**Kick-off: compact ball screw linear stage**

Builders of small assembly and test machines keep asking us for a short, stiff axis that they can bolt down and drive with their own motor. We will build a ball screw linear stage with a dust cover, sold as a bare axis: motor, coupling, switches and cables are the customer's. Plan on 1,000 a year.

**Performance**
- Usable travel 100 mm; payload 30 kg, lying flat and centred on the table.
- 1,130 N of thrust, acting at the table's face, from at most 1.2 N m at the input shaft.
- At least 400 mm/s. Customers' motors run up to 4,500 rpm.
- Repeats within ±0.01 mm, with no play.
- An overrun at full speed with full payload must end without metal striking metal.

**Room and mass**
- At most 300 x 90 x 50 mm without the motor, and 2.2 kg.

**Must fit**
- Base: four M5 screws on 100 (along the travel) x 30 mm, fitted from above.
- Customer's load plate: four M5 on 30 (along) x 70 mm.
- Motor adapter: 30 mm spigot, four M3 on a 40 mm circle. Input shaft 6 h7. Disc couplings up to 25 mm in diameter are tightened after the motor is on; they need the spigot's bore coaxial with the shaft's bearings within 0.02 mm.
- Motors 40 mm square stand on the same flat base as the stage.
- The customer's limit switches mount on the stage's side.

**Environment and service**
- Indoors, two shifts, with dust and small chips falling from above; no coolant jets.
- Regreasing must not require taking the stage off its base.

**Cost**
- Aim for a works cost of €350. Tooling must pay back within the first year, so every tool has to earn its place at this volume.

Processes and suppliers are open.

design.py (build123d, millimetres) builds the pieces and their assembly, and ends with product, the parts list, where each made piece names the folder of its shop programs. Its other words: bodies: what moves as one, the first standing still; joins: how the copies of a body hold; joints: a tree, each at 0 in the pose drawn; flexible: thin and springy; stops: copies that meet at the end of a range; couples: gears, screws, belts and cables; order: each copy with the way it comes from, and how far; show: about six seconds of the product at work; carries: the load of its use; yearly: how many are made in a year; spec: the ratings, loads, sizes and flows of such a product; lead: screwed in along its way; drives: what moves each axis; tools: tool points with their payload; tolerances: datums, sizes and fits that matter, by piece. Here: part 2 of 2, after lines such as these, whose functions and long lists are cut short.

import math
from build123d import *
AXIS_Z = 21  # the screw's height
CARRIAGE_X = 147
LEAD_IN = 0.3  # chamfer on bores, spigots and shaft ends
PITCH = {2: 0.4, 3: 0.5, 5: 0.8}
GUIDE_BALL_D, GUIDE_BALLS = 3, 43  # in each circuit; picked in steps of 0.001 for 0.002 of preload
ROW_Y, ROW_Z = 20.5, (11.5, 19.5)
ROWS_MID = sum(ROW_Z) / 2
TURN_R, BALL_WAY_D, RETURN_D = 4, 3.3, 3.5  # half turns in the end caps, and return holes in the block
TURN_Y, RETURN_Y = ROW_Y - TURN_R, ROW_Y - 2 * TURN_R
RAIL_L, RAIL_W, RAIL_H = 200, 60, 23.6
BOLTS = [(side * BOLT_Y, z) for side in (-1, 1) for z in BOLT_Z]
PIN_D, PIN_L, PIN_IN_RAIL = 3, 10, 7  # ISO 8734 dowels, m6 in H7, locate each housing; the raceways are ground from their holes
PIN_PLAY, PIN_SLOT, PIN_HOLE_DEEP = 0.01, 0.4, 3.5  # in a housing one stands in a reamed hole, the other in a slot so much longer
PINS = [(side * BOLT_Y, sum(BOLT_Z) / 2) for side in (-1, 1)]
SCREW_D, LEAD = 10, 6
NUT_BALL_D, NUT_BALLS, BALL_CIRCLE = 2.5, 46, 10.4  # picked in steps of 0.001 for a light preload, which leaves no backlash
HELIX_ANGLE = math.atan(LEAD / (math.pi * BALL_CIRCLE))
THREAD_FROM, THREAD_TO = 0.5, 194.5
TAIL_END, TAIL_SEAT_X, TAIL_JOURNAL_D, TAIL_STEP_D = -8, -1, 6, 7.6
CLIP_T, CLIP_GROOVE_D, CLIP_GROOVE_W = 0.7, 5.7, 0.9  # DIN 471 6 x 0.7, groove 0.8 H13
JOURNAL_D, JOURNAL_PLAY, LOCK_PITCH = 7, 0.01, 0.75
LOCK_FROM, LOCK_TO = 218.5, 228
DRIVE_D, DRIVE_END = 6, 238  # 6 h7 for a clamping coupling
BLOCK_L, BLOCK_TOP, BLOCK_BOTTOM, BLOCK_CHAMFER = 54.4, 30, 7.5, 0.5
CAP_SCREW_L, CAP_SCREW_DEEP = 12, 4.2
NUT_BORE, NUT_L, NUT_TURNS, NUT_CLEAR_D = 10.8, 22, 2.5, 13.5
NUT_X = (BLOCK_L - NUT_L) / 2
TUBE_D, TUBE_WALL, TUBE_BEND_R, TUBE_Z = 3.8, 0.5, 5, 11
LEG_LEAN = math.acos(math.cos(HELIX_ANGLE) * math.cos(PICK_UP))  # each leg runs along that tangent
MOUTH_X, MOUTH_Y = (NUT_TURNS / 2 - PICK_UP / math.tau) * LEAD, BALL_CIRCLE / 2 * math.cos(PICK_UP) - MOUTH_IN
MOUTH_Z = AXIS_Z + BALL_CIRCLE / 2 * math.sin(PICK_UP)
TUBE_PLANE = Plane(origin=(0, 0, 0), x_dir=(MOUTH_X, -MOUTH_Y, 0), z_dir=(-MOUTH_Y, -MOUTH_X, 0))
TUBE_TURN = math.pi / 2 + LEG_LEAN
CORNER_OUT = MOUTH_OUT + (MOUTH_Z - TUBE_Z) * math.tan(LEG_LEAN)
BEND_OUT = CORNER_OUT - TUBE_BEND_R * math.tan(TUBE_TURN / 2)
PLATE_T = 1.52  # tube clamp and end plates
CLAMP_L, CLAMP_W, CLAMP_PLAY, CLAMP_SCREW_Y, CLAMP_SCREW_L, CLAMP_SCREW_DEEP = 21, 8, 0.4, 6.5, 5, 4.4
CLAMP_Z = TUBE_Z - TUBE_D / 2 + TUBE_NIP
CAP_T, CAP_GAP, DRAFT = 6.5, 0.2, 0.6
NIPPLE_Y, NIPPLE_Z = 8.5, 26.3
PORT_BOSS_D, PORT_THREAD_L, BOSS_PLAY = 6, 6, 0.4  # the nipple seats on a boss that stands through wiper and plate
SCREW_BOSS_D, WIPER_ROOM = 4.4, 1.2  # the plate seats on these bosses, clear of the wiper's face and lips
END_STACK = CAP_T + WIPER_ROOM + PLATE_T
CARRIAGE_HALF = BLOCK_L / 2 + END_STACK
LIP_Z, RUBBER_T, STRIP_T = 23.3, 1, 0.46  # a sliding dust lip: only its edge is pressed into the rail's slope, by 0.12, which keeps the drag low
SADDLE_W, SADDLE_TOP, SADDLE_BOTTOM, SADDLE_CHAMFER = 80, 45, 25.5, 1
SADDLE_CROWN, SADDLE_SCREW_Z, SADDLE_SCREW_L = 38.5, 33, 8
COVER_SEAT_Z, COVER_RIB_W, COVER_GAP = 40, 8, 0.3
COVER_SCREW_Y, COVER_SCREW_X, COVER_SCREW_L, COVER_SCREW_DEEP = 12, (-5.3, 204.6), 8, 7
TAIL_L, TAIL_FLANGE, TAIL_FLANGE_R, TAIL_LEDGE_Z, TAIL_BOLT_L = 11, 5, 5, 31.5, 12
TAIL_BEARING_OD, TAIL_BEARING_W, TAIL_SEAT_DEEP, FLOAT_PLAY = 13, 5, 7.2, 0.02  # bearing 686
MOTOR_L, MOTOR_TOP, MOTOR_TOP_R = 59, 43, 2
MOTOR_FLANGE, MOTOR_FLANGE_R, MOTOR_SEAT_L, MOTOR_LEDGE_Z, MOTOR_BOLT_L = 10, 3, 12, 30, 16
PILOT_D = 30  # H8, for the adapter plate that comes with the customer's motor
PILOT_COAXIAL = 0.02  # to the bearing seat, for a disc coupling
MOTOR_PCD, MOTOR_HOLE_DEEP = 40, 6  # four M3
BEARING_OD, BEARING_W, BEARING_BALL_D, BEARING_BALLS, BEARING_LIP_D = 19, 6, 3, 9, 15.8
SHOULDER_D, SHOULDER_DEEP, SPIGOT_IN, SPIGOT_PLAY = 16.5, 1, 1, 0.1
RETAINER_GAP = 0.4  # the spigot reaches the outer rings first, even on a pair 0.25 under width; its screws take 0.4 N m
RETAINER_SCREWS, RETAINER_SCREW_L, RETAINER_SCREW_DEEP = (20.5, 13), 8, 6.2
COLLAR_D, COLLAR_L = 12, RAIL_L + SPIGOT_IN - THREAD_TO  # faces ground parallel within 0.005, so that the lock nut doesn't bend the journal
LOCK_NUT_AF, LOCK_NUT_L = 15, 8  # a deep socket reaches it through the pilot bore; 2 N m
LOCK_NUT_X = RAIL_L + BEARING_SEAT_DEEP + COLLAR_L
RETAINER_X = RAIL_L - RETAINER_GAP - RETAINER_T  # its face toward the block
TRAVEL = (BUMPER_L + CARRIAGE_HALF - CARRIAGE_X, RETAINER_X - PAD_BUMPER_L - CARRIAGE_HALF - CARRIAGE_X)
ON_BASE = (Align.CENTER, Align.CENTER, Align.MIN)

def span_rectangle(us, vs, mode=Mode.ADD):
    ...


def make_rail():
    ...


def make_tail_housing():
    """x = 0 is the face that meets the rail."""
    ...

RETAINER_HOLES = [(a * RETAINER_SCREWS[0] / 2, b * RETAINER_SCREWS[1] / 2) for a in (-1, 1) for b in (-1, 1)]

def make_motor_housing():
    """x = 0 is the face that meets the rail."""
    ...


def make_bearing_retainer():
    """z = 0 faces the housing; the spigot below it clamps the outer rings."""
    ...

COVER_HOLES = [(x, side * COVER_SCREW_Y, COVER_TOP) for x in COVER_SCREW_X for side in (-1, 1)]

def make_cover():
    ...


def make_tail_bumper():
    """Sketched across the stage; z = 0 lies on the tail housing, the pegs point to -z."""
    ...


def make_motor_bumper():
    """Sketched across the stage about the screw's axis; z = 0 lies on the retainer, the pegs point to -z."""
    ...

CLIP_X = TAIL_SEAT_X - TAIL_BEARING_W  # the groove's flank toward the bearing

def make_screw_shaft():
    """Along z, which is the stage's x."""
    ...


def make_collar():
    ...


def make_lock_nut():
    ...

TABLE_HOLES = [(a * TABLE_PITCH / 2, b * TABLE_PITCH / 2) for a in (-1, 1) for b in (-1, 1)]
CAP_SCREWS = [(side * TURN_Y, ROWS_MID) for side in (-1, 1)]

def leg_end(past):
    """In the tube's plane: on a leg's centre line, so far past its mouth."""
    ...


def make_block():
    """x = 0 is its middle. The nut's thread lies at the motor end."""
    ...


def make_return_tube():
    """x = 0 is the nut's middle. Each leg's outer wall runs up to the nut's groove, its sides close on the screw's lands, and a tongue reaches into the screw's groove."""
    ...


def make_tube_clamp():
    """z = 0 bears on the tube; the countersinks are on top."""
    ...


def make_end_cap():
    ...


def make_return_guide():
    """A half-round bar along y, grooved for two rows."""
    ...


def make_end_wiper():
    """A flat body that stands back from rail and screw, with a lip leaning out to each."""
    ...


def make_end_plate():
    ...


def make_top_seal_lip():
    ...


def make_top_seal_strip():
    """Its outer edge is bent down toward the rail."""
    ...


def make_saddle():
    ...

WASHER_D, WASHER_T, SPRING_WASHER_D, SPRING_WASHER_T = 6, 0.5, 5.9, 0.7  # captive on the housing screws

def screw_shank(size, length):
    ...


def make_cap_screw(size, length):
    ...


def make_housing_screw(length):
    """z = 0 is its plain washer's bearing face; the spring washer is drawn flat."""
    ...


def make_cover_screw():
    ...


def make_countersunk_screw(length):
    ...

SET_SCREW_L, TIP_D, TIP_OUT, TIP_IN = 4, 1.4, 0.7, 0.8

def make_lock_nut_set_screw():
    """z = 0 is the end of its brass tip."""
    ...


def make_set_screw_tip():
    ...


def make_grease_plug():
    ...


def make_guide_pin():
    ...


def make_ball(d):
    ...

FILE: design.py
def make_grease_nipple():
    with BuildPart() as nipple:
        screw_shank(3, PORT_THREAD_L)
        with BuildSketch():
            RegularPolygon(2.5, 6, major_radius=False)
        extrude(amount=2)
        with BuildSketch(Plane.XZ):
            Polygon((0, 2), (1.6, 2), (1.6, 2.8), (2.1, 3.5), (2.1, 4.2), (1.2, 5.5), (0, 5.5), align=None)
        revolve(axis=Axis.Z)
        Hole(0.6)
        with Locations((0, 0, 4.8)):
            Sphere(0.7)  # its check ball
    return nipple.part


BEARING_PITCH_D = (JOURNAL_D + BEARING_OD) / 2


def bearing_ring(bore, outside, lip):
    """A ring of the 707; above the balls its shoulder is cut back to lip."""
    with BuildPart() as ring:
        with BuildSketch(Plane.XZ) as section:
            span_rectangle((bore / 2, outside / 2), (0, BEARING_W))
            chamfer(section.vertices(), 0.2)
            with Locations((BEARING_PITCH_D / 2, BEARING_W / 2)):
                Circle(0.51 * BEARING_BALL_D, mode=Mode.SUBTRACT)
                Rectangle(lip - BEARING_PITCH_D, BEARING_W / 2, align=(Align.CENTER, Align.MIN), mode=Mode.SUBTRACT)
        revolve(axis=Axis.Z)
    return ring.part


def make_fixed_bearing_outer_ring():
    return bearing_ring(BEARING_PITCH_D + 0.6 * BEARING_BALL_D, BEARING_OD, BEARING_LIP_D)


def make_fixed_bearing_inner_ring():
    return bearing_ring(JOURNAL_D, BEARING_PITCH_D - 0.6 * BEARING_BALL_D, BEARING_PITCH_D + 0.6 * BEARING_BALL_D)


def make_fixed_bearing_balls():
    with BuildPart() as balls:
        with BuildSketch(Plane.XZ):  # cage
            with Locations((BEARING_PITCH_D / 2, BEARING_W / 2 + 0.2 * BEARING_BALL_D)):
                Rectangle(0.35 * BEARING_BALL_D, 0.8 * BEARING_BALL_D)
        revolve(axis=Axis.Z)
        with Locations((0, 0, BEARING_W / 2)):
            with PolarLocations(BEARING_PITCH_D / 2, BEARING_BALLS):
                Sphere(BEARING_BALL_D / 2)
    return balls.part


def make_tail_bearing_inner_ring():
    with BuildPart() as ring:
        Cylinder(8.2 / 2, TAIL_BEARING_W, align=ON_BASE)
        Hole(TAIL_JOURNAL_D / 2)
    return ring.part


def make_tail_bearing_outer_ring():
    with BuildPart() as ring:
        Cylinder(TAIL_BEARING_OD / 2, TAIL_BEARING_W, align=ON_BASE)
        chamfer(ring.edges().filter_by(GeomType.CIRCLE), LEAD_IN)
        Hole(8.5 / 2)
    return ring.part


def make_circlip():
    inner, width, lug, lug_w, gap, eye = CLIP_GROOVE_D / 2, 1.3, 2.7, 2.4, 1.5, 1.2
    across = (gap + lug_w) / 2
    with BuildPart() as ring:
        with BuildSketch() as flat:
            with Locations((0, 0.2 * width)):
                Circle(inner + 0.8 * width)
            with Locations((-across, -0.6 * inner), (across, -0.6 * inner)):
                Rectangle(lug_w, inner + lug, align=(Align.CENTER, Align.MAX))
            Circle(inner + lug, mode=Mode.INTERSECT)
            Circle(inner, mode=Mode.SUBTRACT)
            Rectangle(gap, inner + 2 * lug, align=(Align.CENTER, Align.MAX), mode=Mode.SUBTRACT)
            fillet(flat.vertices(), 0.15 * width)
            down = math.sqrt((inner + lug - eye) ** 2 - across**2)
            with Locations((-across, -down), (across, -down)):
                Circle(eye / 2, mode=Mode.SUBTRACT)
        extrude(amount=CLIP_T)
    return ring.part


# ---------------------------------------------------------------- where the balls lie, from the block's middle


def guide_circuit(side, z):
    """Along the raceway toward the motor, round that cap, back through the return hole and round the other cap."""
    half_circuit = BLOCK_L + math.pi * TURN_R
    for k in range(GUIDE_BALLS):
        back, run = divmod((k + 0.25) * 2 * half_circuit / GUIDE_BALLS, half_circuit)
        way, angle = 1 - 2 * back, max(run - BLOCK_L, 0) / TURN_R
        yield way * (min(run, BLOCK_L) - BLOCK_L / 2 + TURN_R * math.sin(angle)), side * (TURN_Y + way * TURN_R * math.cos(angle)), z


HELIX_HALF = MOUTH_X / math.sin(HELIX_ANGLE)
LEG_RUN = (MOUTH_Z - TUBE_Z) / math.cos(LEG_LEAN) - (CORNER_OUT - BEND_OUT)
BEND_RUN = TUBE_TURN * TUBE_BEND_R
NUT_CIRCUIT_HALF = HELIX_HALF + LEG_RUN + BEND_RUN + BEND_OUT


def nut_circuit(run):
    """The place at that distance from the middle of the loaded turns; the two halves are alike."""
    way, past = math.copysign(1, run), abs(run) - HELIX_HALF
    if past <= 0:
        x = run * math.sin(HELIX_ANGLE)
        angle = 2 * math.pi * (x / LEAD + NUT_TURNS / 2)
        return NUT_X + x, BALL_CIRCLE / 2 * math.cos(angle), AXIS_Z + BALL_CIRCLE / 2 * math.sin(angle)
    if past <= LEG_RUN:
        out, z = leg_end(-past)
    else:
        angle = min(past - LEG_RUN, BEND_RUN) / TUBE_BEND_R - LEG_LEAN
        out, z = BEND_OUT + TUBE_BEND_R * math.cos(angle) - max(past - LEG_RUN - BEND_RUN, 0), TUBE_Z + TUBE_BEND_R * (1 - math.sin(angle))
    return tuple(Vector(NUT_X, 0) + TUBE_PLANE.from_local_coords((way * out, z)))


GUIDE_BALL_PLACES = [place for side in (-1, 1) for z in ROW_Z for place in guide_circuit(side, z)]
NUT_BALL_RUNS = [(2 * k + 1 - NUT_BALLS) * NUT_CIRCUIT_HALF / NUT_BALLS for k in range(NUT_BALLS)]


def along_x(x, y=0, z=AXIS_Z, way=1):
    """Puts a piece's z along +x or -x, and its y upward."""
    return Plane((x, y, z), x_dir=(0, way, 0), z_dir=(way, 0, 0)).location


def on_end(way, out, across=0, up=0):
    """On the block's motor end (1) or tail end (-1), so far out from its face."""
    return along_x(CARRIAGE_X + way * (BLOCK_L / 2 + out), way * across, up, way)


if __name__ == "__main__":
    carriage, ends, sides = Location((CARRIAGE_X, 0, 0)), (-1, 1), (0, 180)
    pair_x = RAIL_L + SPIGOT_IN + BEARING_W  # where the two fixed bearings meet
    collar, guide_pin = make_collar(), make_guide_pin()
    set_screw_seat = Location((LOCK_NUT_X + LOCK_NUT_L / 2, 0, AXIS_Z + JOURNAL_D / 2))
    cap, guide, wiper, plate = make_end_cap(), make_return_guide(), make_end_wiper(), make_end_plate()
    strip, lip = make_top_seal_strip(), make_top_seal_lip()
    outer_ring, inner_ring, bearing_balls = make_fixed_bearing_outer_ring(), make_fixed_bearing_inner_ring(), make_fixed_bearing_balls()
    guide_ball, nut_ball = make_ball(GUIDE_BALL_D), make_ball(NUT_BALL_D)
    tail_bolt, motor_bolt = make_housing_screw(TAIL_BOLT_L), make_housing_screw(MOTOR_BOLT_L)
    retainer_screw, saddle_screw, cover_screw = make_cap_screw(3, RETAINER_SCREW_L), make_cap_screw(5, SADDLE_SCREW_L), make_cover_screw()
    cap_screw, clamp_screw = make_countersunk_screw(CAP_SCREW_L), make_countersunk_screw(CLAMP_SCREW_L)
    assembly = Compound(children=[
        Location() * make_rail(),  # Rail-1
        Location() * make_tail_housing(),  # Tail housing-1
        Location((RAIL_L, 0, 0)) * make_motor_housing(),  # Motor housing-1
        Location() * make_cover(),  # Cover-1
        along_x(RAIL_L - RETAINER_GAP, way=-1) * make_bearing_retainer(),  # Bearing retainer-1
        along_x(0, z=0) * make_tail_bumper(),  # Tail bumper-1
        along_x(RETAINER_X, way=-1) * make_motor_bumper(),  # Motor bumper-1
        *[along_x(x - way * PIN_IN_RAIL, y, z, way) * guide_pin for x, way in ((0, -1), (RAIL_L, 1)) for y, z in PINS],  # Guide pin
        *[along_x(-TAIL_FLANGE, y, z, -1) * tail_bolt for y, z in BOLTS],  # Tail housing screw
        *[along_x(RAIL_L + MOTOR_FLANGE, y, z) * motor_bolt for y, z in BOLTS],  # Motor housing screw
        *[along_x(RETAINER_X, y, AXIS_Z + z, -1) * retainer_screw for y, z in RETAINER_HOLES],  # Retainer screw
        *[Location(place) * cover_screw for place in COVER_HOLES],  # Cover screw
        *[along_x(pair_x, way=way) * outer_ring for way in ends],  # Fixed bearing outer ring
        along_x(CLIP_X) * make_tail_bearing_outer_ring(),  # Tail bearing outer ring-1
        along_x(0) * make_screw_shaft(),  # Screw shaft-1
        *[along_x(x) * collar for x in (THREAD_TO, LOCK_NUT_X - COLLAR_L)],  # Collar
        along_x(LOCK_NUT_X) * make_lock_nut(),  # Lock nut-1
        set_screw_seat * make_lock_nut_set_screw(),  # Lock nut set screw-1
        set_screw_seat * make_set_screw_tip(),  # Set screw tip-1
        *[along_x(pair_x, way=way) * inner_ring for way in ends],  # Fixed bearing inner ring
        *[along_x(pair_x, way=way) * bearing_balls for way in ends],  # Fixed bearing balls
        along_x(CLIP_X) * make_tail_bearing_inner_ring(),  # Tail bearing inner ring-1
        along_x(CLIP_X - CLIP_T) * make_circlip(),  # Circlip-1
        carriage * make_block(),  # Block-1
        carriage * make_saddle(),  # Saddle-1
        *[carriage * Location((x, y, SADDLE_SCREW_Z)) * saddle_screw for x, y in TABLE_HOLES],  # Saddle screw
        carriage * Location((NUT_X, 0, 0)) * make_return_tube(),  # Return tube-1
        carriage * Location((NUT_X, 0, CLAMP_Z), (180, 0, 0)) * make_tube_clamp(),  # Tube clamp-1
        *[carriage * Location((NUT_X, side * CLAMP_SCREW_Y, CLAMP_Z - PLATE_T), (180, 0, 0)) * clamp_screw for side in (-1, 1)],  # Tube clamp screw
        *[on_end(way, 0) * cap for way in ends],  # End cap
        *[on_end(way, 0, y, z) * guide for way in ends for y, z in CAP_SCREWS],  # Return guide
        *[on_end(way, CAP_T) * wiper for way in ends],  # End wiper
        *[on_end(way, CAP_T + WIPER_ROOM) * plate for way in ends],  # End plate
        *[on_end(way, END_STACK, y, z) * cap_screw for way in ends for y, z in CAP_SCREWS],  # End cap screw
        on_end(-1, END_STACK, -NIPPLE_Y, NIPPLE_Z) * make_grease_nipple(),  # Grease nipple-1
        on_end(1, END_STACK, -NIPPLE_Y, NIPPLE_Z) * make_grease_plug(),  # Grease plug-1
        *[carriage * Location((0, 0, LIP_Z), (0, 0, angle)) * lip for angle in sides],  # Top seal lip
        *[carriage * Location((0, 0, LIP_Z + RUBBER_T), (0, 0, angle)) * strip for angle in sides],  # Top seal strip
        *[carriage * Location(place) * guide_ball for place in GUIDE_BALL_PLACES],  # Guide ball
        *[carriage * Location(nut_circuit(run)) * nut_ball for run in NUT_BALL_RUNS],  # Nut ball
    ])


def copies(name, count, first=1):
    return [f"{name}-{k}" for k in range(first, first + count)]


def guide_balls(way, start, end):
    """The balls between start and end from the block's middle, that way along the rail, the furthest first."""
    balls = sorted((-way * x, k) for k, (x, y, z) in enumerate(GUIDE_BALL_PLACES, 1) if start < way * x <= end)
    return [f"Guide ball-{k}" for _, k in balls]


def one_by_one(names, way, travel):
    return [{"put": [name], "from": way, "travel": travel} for name in names]


def way_out_of_tube(run):
    """A ball's straight moves along the tube to its nearer mouth."""
    mouth = math.copysign(HELIX_HALF + 0.01, run)
    steps = math.ceil((abs(run) - HELIX_HALF) / 1.5)
    places = [Vector(nut_circuit(run + (mouth - run) * k / steps)) for k in range(steps + 1)]
    moves = [b - a for a, b in zip(places, places[1:])]
    return [*map(list, moves), list(12 * moves[-1].normalized())]


def male_thread(d, pitch, start, end):
    return {"male": True, "d": d, "pitch": pitch, "from": [0, 0, start], "to": [0, 0, end]}


def housing_screw(length, grams):
    return {"bought": f"socket cap screw M3 x {length} with captive spring washer and small plain washer", "material": "steel", "finish": "zinc steel", "grams": grams,
            "threads": [male_thread(3, PITCH[3], 0, WASHER_T + SPRING_WASHER_T - length)]}


def cap_steps(way, k):
    """One end cap with its turning balls: k counts that end's copies."""
    back = [-way, 0, 0]
    return [
        {"group": f"cap {k}", "steps": [
            {"put": [f"End cap-{k}"]},
            *one_by_one(guide_balls(way, BLOCK_L / 2, CARRIAGE_HALF), back, 12),
            {"put": copies("Return guide", 2, 2 * k - 1), "from": back, "travel": 12}]},
        {"put": [f"@cap {k}"], "from": [way, 0, 0], "travel": SCREW_PAST[way]}]


def wiper_steps(way, k):
    return [{"put": names, "from": [way, 0, 0], "travel": SCREW_PAST[way]} for names in ([f"End wiper-{k}"], [f"End plate-{k}"], copies("End cap screw", 2, 2 * k - 1))]


SCREW_PAST = {-1: CARRIAGE_X - TAIL_END, 1: DRIVE_END - CARRIAGE_X}
TO_MOTOR, TO_TAIL, UP, DOWN = [1, 0, 0], [-1, 0, 0], [0, 0, 1], [0, 0, -1]
ON_AXIS = [0, 0, AXIS_Z]
PAYLOAD = 30  # kg, lying flat
INPUT_LIMIT, THRUST = 1.2, 1130  # N m at the screw's end, and the N that it then pushes with at 90% efficiency
LOADED_NUT_BALLS = [f"Nut ball-{k}" for k, run in enumerate(NUT_BALL_RUNS, 1) if abs(run) <= HELIX_HALF]
TUBE_BALLS = sorted(((f"Nut ball-{k}", run) for k, run in enumerate(NUT_BALL_RUNS, 1) if abs(run) > HELIX_HALF), key=lambda ball: -abs(ball[1]))
SET_SCREW = f"set screw with brass tip M3 x {SET_SCREW_L}, socket 1.5"
FIXED_BEARING = "angular contact ball bearing 707, 7 x 19 x 6, matched back to back, 2.3 kN"

product = {
    "name": "Ball screw linear stage 60 x 200, lead 6, with cover",
    "yearly": 1000,
    "pieces": {
        "Rail": {"folder": "rail", "material": "steel C45", "finish": "blackened steel"},
        "Tail housing": {"folder": "tail_housing", "material": "aluminium 6061-T6", "finish": "black anodised"},
        "Motor housing": {"folder": "motor_housing", "material": "aluminium 6061-T6", "finish": "black anodised"},
        "Cover": {"folder": "cover", "material": "aluminium 6063-T6", "finish": "black anodised"},
        "Bearing retainer": {"folder": "bearing_retainer", "material": "alloy steel 42CrMo4", "finish": "blackened steel"},
        "Tail bumper": {"folder": "tail_bumper", "material": "rubber NBR", "finish": "black rubber"},
        "Motor bumper": {"folder": "motor_bumper", "material": "TPU", "finish": "black rubber"},
        "Screw shaft": {"folder": "screw_shaft", "material": "bearing steel 100Cr6", "finish": "bright steel", "threads": [male_thread(JOURNAL_D, LOCK_PITCH, LOCK_FROM, LOCK_TO)]},
        "Collar": {"folder": "collar", "material": "free-cutting steel 11SMnPb30", "finish": "bright steel"},
        "Lock nut": {"folder": "lock_nut", "material": "free-cutting steel 11SMnPb30", "finish": "blackened steel", "threads": [{**male_thread(JOURNAL_D, LOCK_PITCH, 0, LOCK_NUT_L), "male": False}]},
        "Block": {"folder": "block", "material": "case-hardening steel 16MnCr5", "finish": "blackened steel"},
        "Saddle": {"folder": "saddle", "material": "aluminium 6061-T6", "finish": "black anodised"},
        "Return tube": {"folder": "return_tube", "material": "stainless steel 304", "finish": "stainless steel"},
        "Tube clamp": {"folder": "tube_clamp", "material": "steel DC01", "finish": "blackened steel"},
        "End cap": {"folder": "end_cap", "material": "acetal (POM)", "finish": "black plastic"},
        "Return guide": {"folder": "return_guide", "material": "acetal (POM)", "finish": "black plastic"},
        "End wiper": {"folder": "end_wiper", "material": "rubber NBR", "finish": "black rubber"},
        "End plate": {"folder": "end_plate", "material": "steel DC01", "finish": "blackened steel"},
        "Top seal lip": {"folder": "top_seal_lip", "material": "rubber NBR", "finish": "black rubber"},
        "Top seal strip": {"folder": "top_seal_strip", "material": "stainless steel 304", "finish": "stainless steel"},
        "Guide ball": {"bought": f"BALL {GUIDE_BALL_D}"},
        "Nut ball": {"bought": f"BALL {NUT_BALL_D}"},
        "Fixed bearing outer ring": {"bought": FIXED_BEARING, "material": "bearing steel", "finish": "ground steel", "grams": 4.3},
        "Fixed bearing inner ring": {"bought": FIXED_BEARING, "material": "bearing steel", "finish": "ground steel", "grams": 2.4},
        "Fixed bearing balls": {"bought": FIXED_BEARING, "material": "steel balls in a brass cage", "finish": "brass", "grams": 1.3},
        "Tail bearing outer ring": {"bought": "BEARING 686"},
        "Tail bearing inner ring": {"bought": "BEARING 686"},
        "Circlip": {"bought": "shaft circlip DIN 471 6 x 0.7, groove 5.7 x 0.8", "material": "spring steel", "finish": "spring steel", "grams": 0.14, "flexible": True},
        "Guide pin": {"bought": f"hardened dowel pin {PIN_D} m6 x {PIN_L}, steel, ISO 8734", "material": "hardened steel, 60 HRC", "finish": "ground steel", "grams": 0.55},
        "Tail housing screw": housing_screw(TAIL_BOLT_L, 1.1),
        "Motor housing screw": housing_screw(MOTOR_BOLT_L, 1.3),
        "Retainer screw": {"bought": f"ISO4762 M3x{RETAINER_SCREW_L}", "finish": "zinc steel"},
        "Saddle screw": {"bought": f"ISO4762 M5x{SADDLE_SCREW_L}", "finish": "blackened steel"},
        "Cover screw": {"bought": f"extra low head socket screw M3 x {COVER_SCREW_L}", "material": "steel", "finish": "blackened steel", "grams": 0.7, "threads": [male_thread(3, PITCH[3], 0, -COVER_SCREW_L)]},
        "End cap screw": {"bought": f"ISO10642 M2x{CAP_SCREW_L}", "finish": "zinc steel"},
        "Tube clamp screw": {"bought": f"ISO10642 M2x{CLAMP_SCREW_L}", "finish": "zinc steel"},
        "Lock nut set screw": {"bought": SET_SCREW, "material": "steel, 45H", "finish": "black steel", "grams": 0.12, "threads": [male_thread(3, PITCH[3], TIP_OUT, SET_SCREW_L)]},
        "Set screw tip": {"bought": SET_SCREW, "material": "brass", "finish": "brass", "grams": 0.02},
        "Grease plug": {"bought": f"ISO4026 M3x{PORT_THREAD_L}"},
        "Grease nipple": {"bought": "miniature grease nipple M3, straight", "material": "brass", "finish": "nickel", "grams": 0.8, "threads": [male_thread(3, PITCH[3], 0, -PORT_THREAD_L)]},
    },
    "bodies": {
        "frame": ["Rail-1"],
        "spindle": ["Screw shaft-1", *copies("Collar", 2), "Lock nut-1", "Lock nut set screw-1", "Set screw tip-1", *copies("Fixed bearing inner ring", 2), *copies("Fixed bearing balls", 2), "Tail bearing inner ring-1", "Circlip-1"],
        "carriage": [
            "Block-1", "Saddle-1", *copies("Saddle screw", 4), "Return tube-1", "Tube clamp-1", *copies("Tube clamp screw", 2), *copies("End cap", 2), *copies("Return guide", 4),
            *copies("End wiper", 2), *copies("End plate", 2), *copies("End cap screw", 4), "Grease nipple-1", "Grease plug-1", *copies("Top seal lip", 2), *copies("Top seal strip", 2),
            *copies("Guide ball", 4 * GUIDE_BALLS), *copies("Nut ball", NUT_BALLS)],
    },
    "joins": [
        *[[pin, "Rail-1", "press"] for pin in copies("Guide pin", 4)],
        ["Tail bumper-1", "Tail housing-1", "press"],
        ["Motor bumper-1", "Bearing retainer-1", "press"],
        ["Tail bearing inner ring-1", "Screw shaft-1", "press"],
        ["Circlip-1", "Screw shaft-1", "snap"],
        *[[f"Top seal lip-{k}", f"Top seal strip-{k}", "glue"] for k in (1, 2)],
    ],
    "joints": [
        {"name": "screw", "type": "hinge", "on": "frame", "moves": "spindle", "at": [RAIL_L + SPIGOT_IN + BEARING_W, 0, AXIS_Z], "axis": TO_TAIL, "range": [end * 360 / LEAD for end in TRAVEL]},
        {"name": "travel", "type": "slide", "on": "frame", "moves": "carriage", "at": [CARRIAGE_X, 0, ROWS_MID], "axis": TO_MOTOR, "range": list(TRAVEL)},
    ],
    "couples": [{"follows": "travel", "drive": "screw", "ratio": LEAD / 360, "between": ["Nut ball-23", "Screw shaft-1"]}],
    "stops": [{"joint": "travel", "at": TRAVEL[0], "between": ["End plate-1", "Tail bumper-1"]}, {"joint": "travel", "at": TRAVEL[1], "between": ["End plate-2", "Motor bumper-1"]}],
    "drives": [],  # a bare axis: the motor is the customer's
    "tools": [{"on": "Saddle-1", "at": [CARRIAGE_X, 0, SADDLE_TOP], "payload_kg": PAYLOAD}],
    "order": [
        {"put": ["Rail-1"]},
        {"put": copies("Guide pin", 2), "from": TO_TAIL, "travel": 12},
        {"put": copies("Guide pin", 2, 3), "from": TO_MOTOR, "travel": 12},
        {"group": "tube", "steps": [{"put": ["Return tube-1"]}, *[{"put": [name], "path": way_out_of_tube(run)} for name, run in TUBE_BALLS]]},
        # The carriage is filled and tried in a short loading rail, a fixture, and slides from that into the rail; it comes out the same way
        {"group": "carriage", "steps": [
            {"put": ["Block-1"]},
            {"put": ["Screw shaft-1"], "from": TO_MOTOR, "travel": RAIL_L},
            *[{"put": [name], "path": [[5 * LEAD, 0, 0], [0, 0, 0.01]], "lead": LEAD, "at": ON_AXIS} for name in LOADED_NUT_BALLS],
            {"put": ["@tube"], "from": DOWN, "travel": 20},
            {"put": ["Tube clamp-1"], "from": DOWN, "travel": 10},
            {"put": copies("Tube clamp screw", 2), "from": DOWN, "travel": 10},
            *cap_steps(-1, 1),
            *one_by_one(guide_balls(-1, -BLOCK_L / 2, BLOCK_L / 2), TO_MOTOR, BLOCK_L + 5),
            *cap_steps(1, 2),
            *[step for k, side in ((1, 1), (2, -1)) for step in (
                {"group": f"top seal {k}", "steps": [{"put": [f"Top seal strip-{k}"]}, {"put": [f"Top seal lip-{k}"], "from": DOWN, "travel": 5}]},
                {"put": [f"@top seal {k}"], "from": [0, side, 0], "travel": 15})],
            *wiper_steps(-1, 1),
            *wiper_steps(1, 2),
            {"put": ["Grease nipple-1"], "from": TO_TAIL, "travel": 15},
            {"put": ["Grease plug-1"], "from": TO_MOTOR, "travel": 15}]},
        {"put": ["@carriage"], "from": TO_MOTOR, "travel": RAIL_L + 20},
        {"put": ["Collar-1"], "from": TO_MOTOR, "travel": 50},
        {"group": "motor end", "steps": [
            {"put": ["Motor housing-1"]},
            *[{"put": [f"Fixed bearing {part}-{k}" for part in ("outer ring", "inner ring", "balls")], "from": TO_TAIL, "travel": 20} for k in (2, 1)],
            {"put": ["Bearing retainer-1"], "from": TO_TAIL, "travel": 10},
            {"put": copies("Retainer screw", 4), "from": TO_TAIL, "travel": 15},
            {"put": ["Motor bumper-1"], "from": TO_TAIL, "travel": 10}]},
        {"put": ["@motor end"], "from": TO_MOTOR, "travel": 55},
        {"put": copies("Motor housing screw", 4), "from": TO_MOTOR, "travel": 70},
        {"put": ["Collar-2"], "from": TO_MOTOR, "travel": 50},
        {"put": ["Lock nut-1"], "from": TO_MOTOR, "travel": 45},  # against a key in the screw's tail end
        {"put": ["Lock nut set screw-1", "Set screw tip-1"], "from": UP, "travel": 25},
        {"put": ["Tail bearing outer ring-1", "Tail bearing inner ring-1"], "from": TO_TAIL, "travel": 12},
        {"put": ["Circlip-1"], "from": TO_TAIL, "travel": 6},
        {"group": "tail end", "steps": [{"put": ["Tail housing-1"]}, {"put": ["Tail bumper-1"], "from": TO_MOTOR, "travel": 10}]},
        {"put": ["@tail end"], "from": TO_TAIL, "travel": 22},
        {"put": copies("Tail housing screw", 4), "from": TO_TAIL, "travel": 22},
        {"put": ["Saddle-1"], "from": UP, "travel": 25},
        {"put": copies("Saddle screw", 4), "from": UP, "travel": 25},
        {"put": ["Cover-1"], "from": UP, "travel": 20},
        {"put": copies("Cover screw", 4), "from": UP, "travel": 15},
    ],
    "show": [
        {"move": {"screw": -100 * 360 / LEAD}, "seconds": 2},
        {"move": {"screw": -50 * 360 / LEAD}, "seconds": 1.2},
        {"move": {"screw": -75 * 360 / LEAD}, "seconds": 0.8},
        {"move": {"screw": 0}, "seconds": 2},
    ],
    # Payload and full thrust at the pads put 140 N on the guide's end balls: 2,250 MPa in the arcs, where 4,200 dents them
    "carries": [{"on": ["Saddle-1"], "newtons": 10 * PAYLOAD}],
    "tolerances": {"Motor housing": {
        "general": "ISO 2768-mK", "datums": [[0, 0, COVER_SEAT_Z - 2], [SPIGOT_IN + BEARING_W, 0, AXIS_Z + BEARING_OD / 2], [PIN_HOLE_DEEP / 2, *PINS[0]]],
        "features": [{"at": [MOTOR_L - 2, 0, AXIS_Z + PILOT_D / 2], "size": "H8", "position": PILOT_COAXIAL}]}},
    "spec": {
        "size": [270, 80, 45], "grams": 1930,
        "mates": [["Motor housing-1", f"PCD {MOTOR_PCD}"], ["Saddle-1", "M5"]],
        # "rated" is what the screw's end may be given, since no motor is sold with it
        "work": [{"drive": "screw", "by": "motor", "out": "travel", "travel": 100, "newtons": THRUST, "rated": 1000 * INPUT_LIMIT}],
        "loads": [{"on": "Saddle-1", "newtons": THRUST, "way": TO_TAIL}, {"joint": "screw", "newton_metres": INPUT_LIMIT}],
    },
}
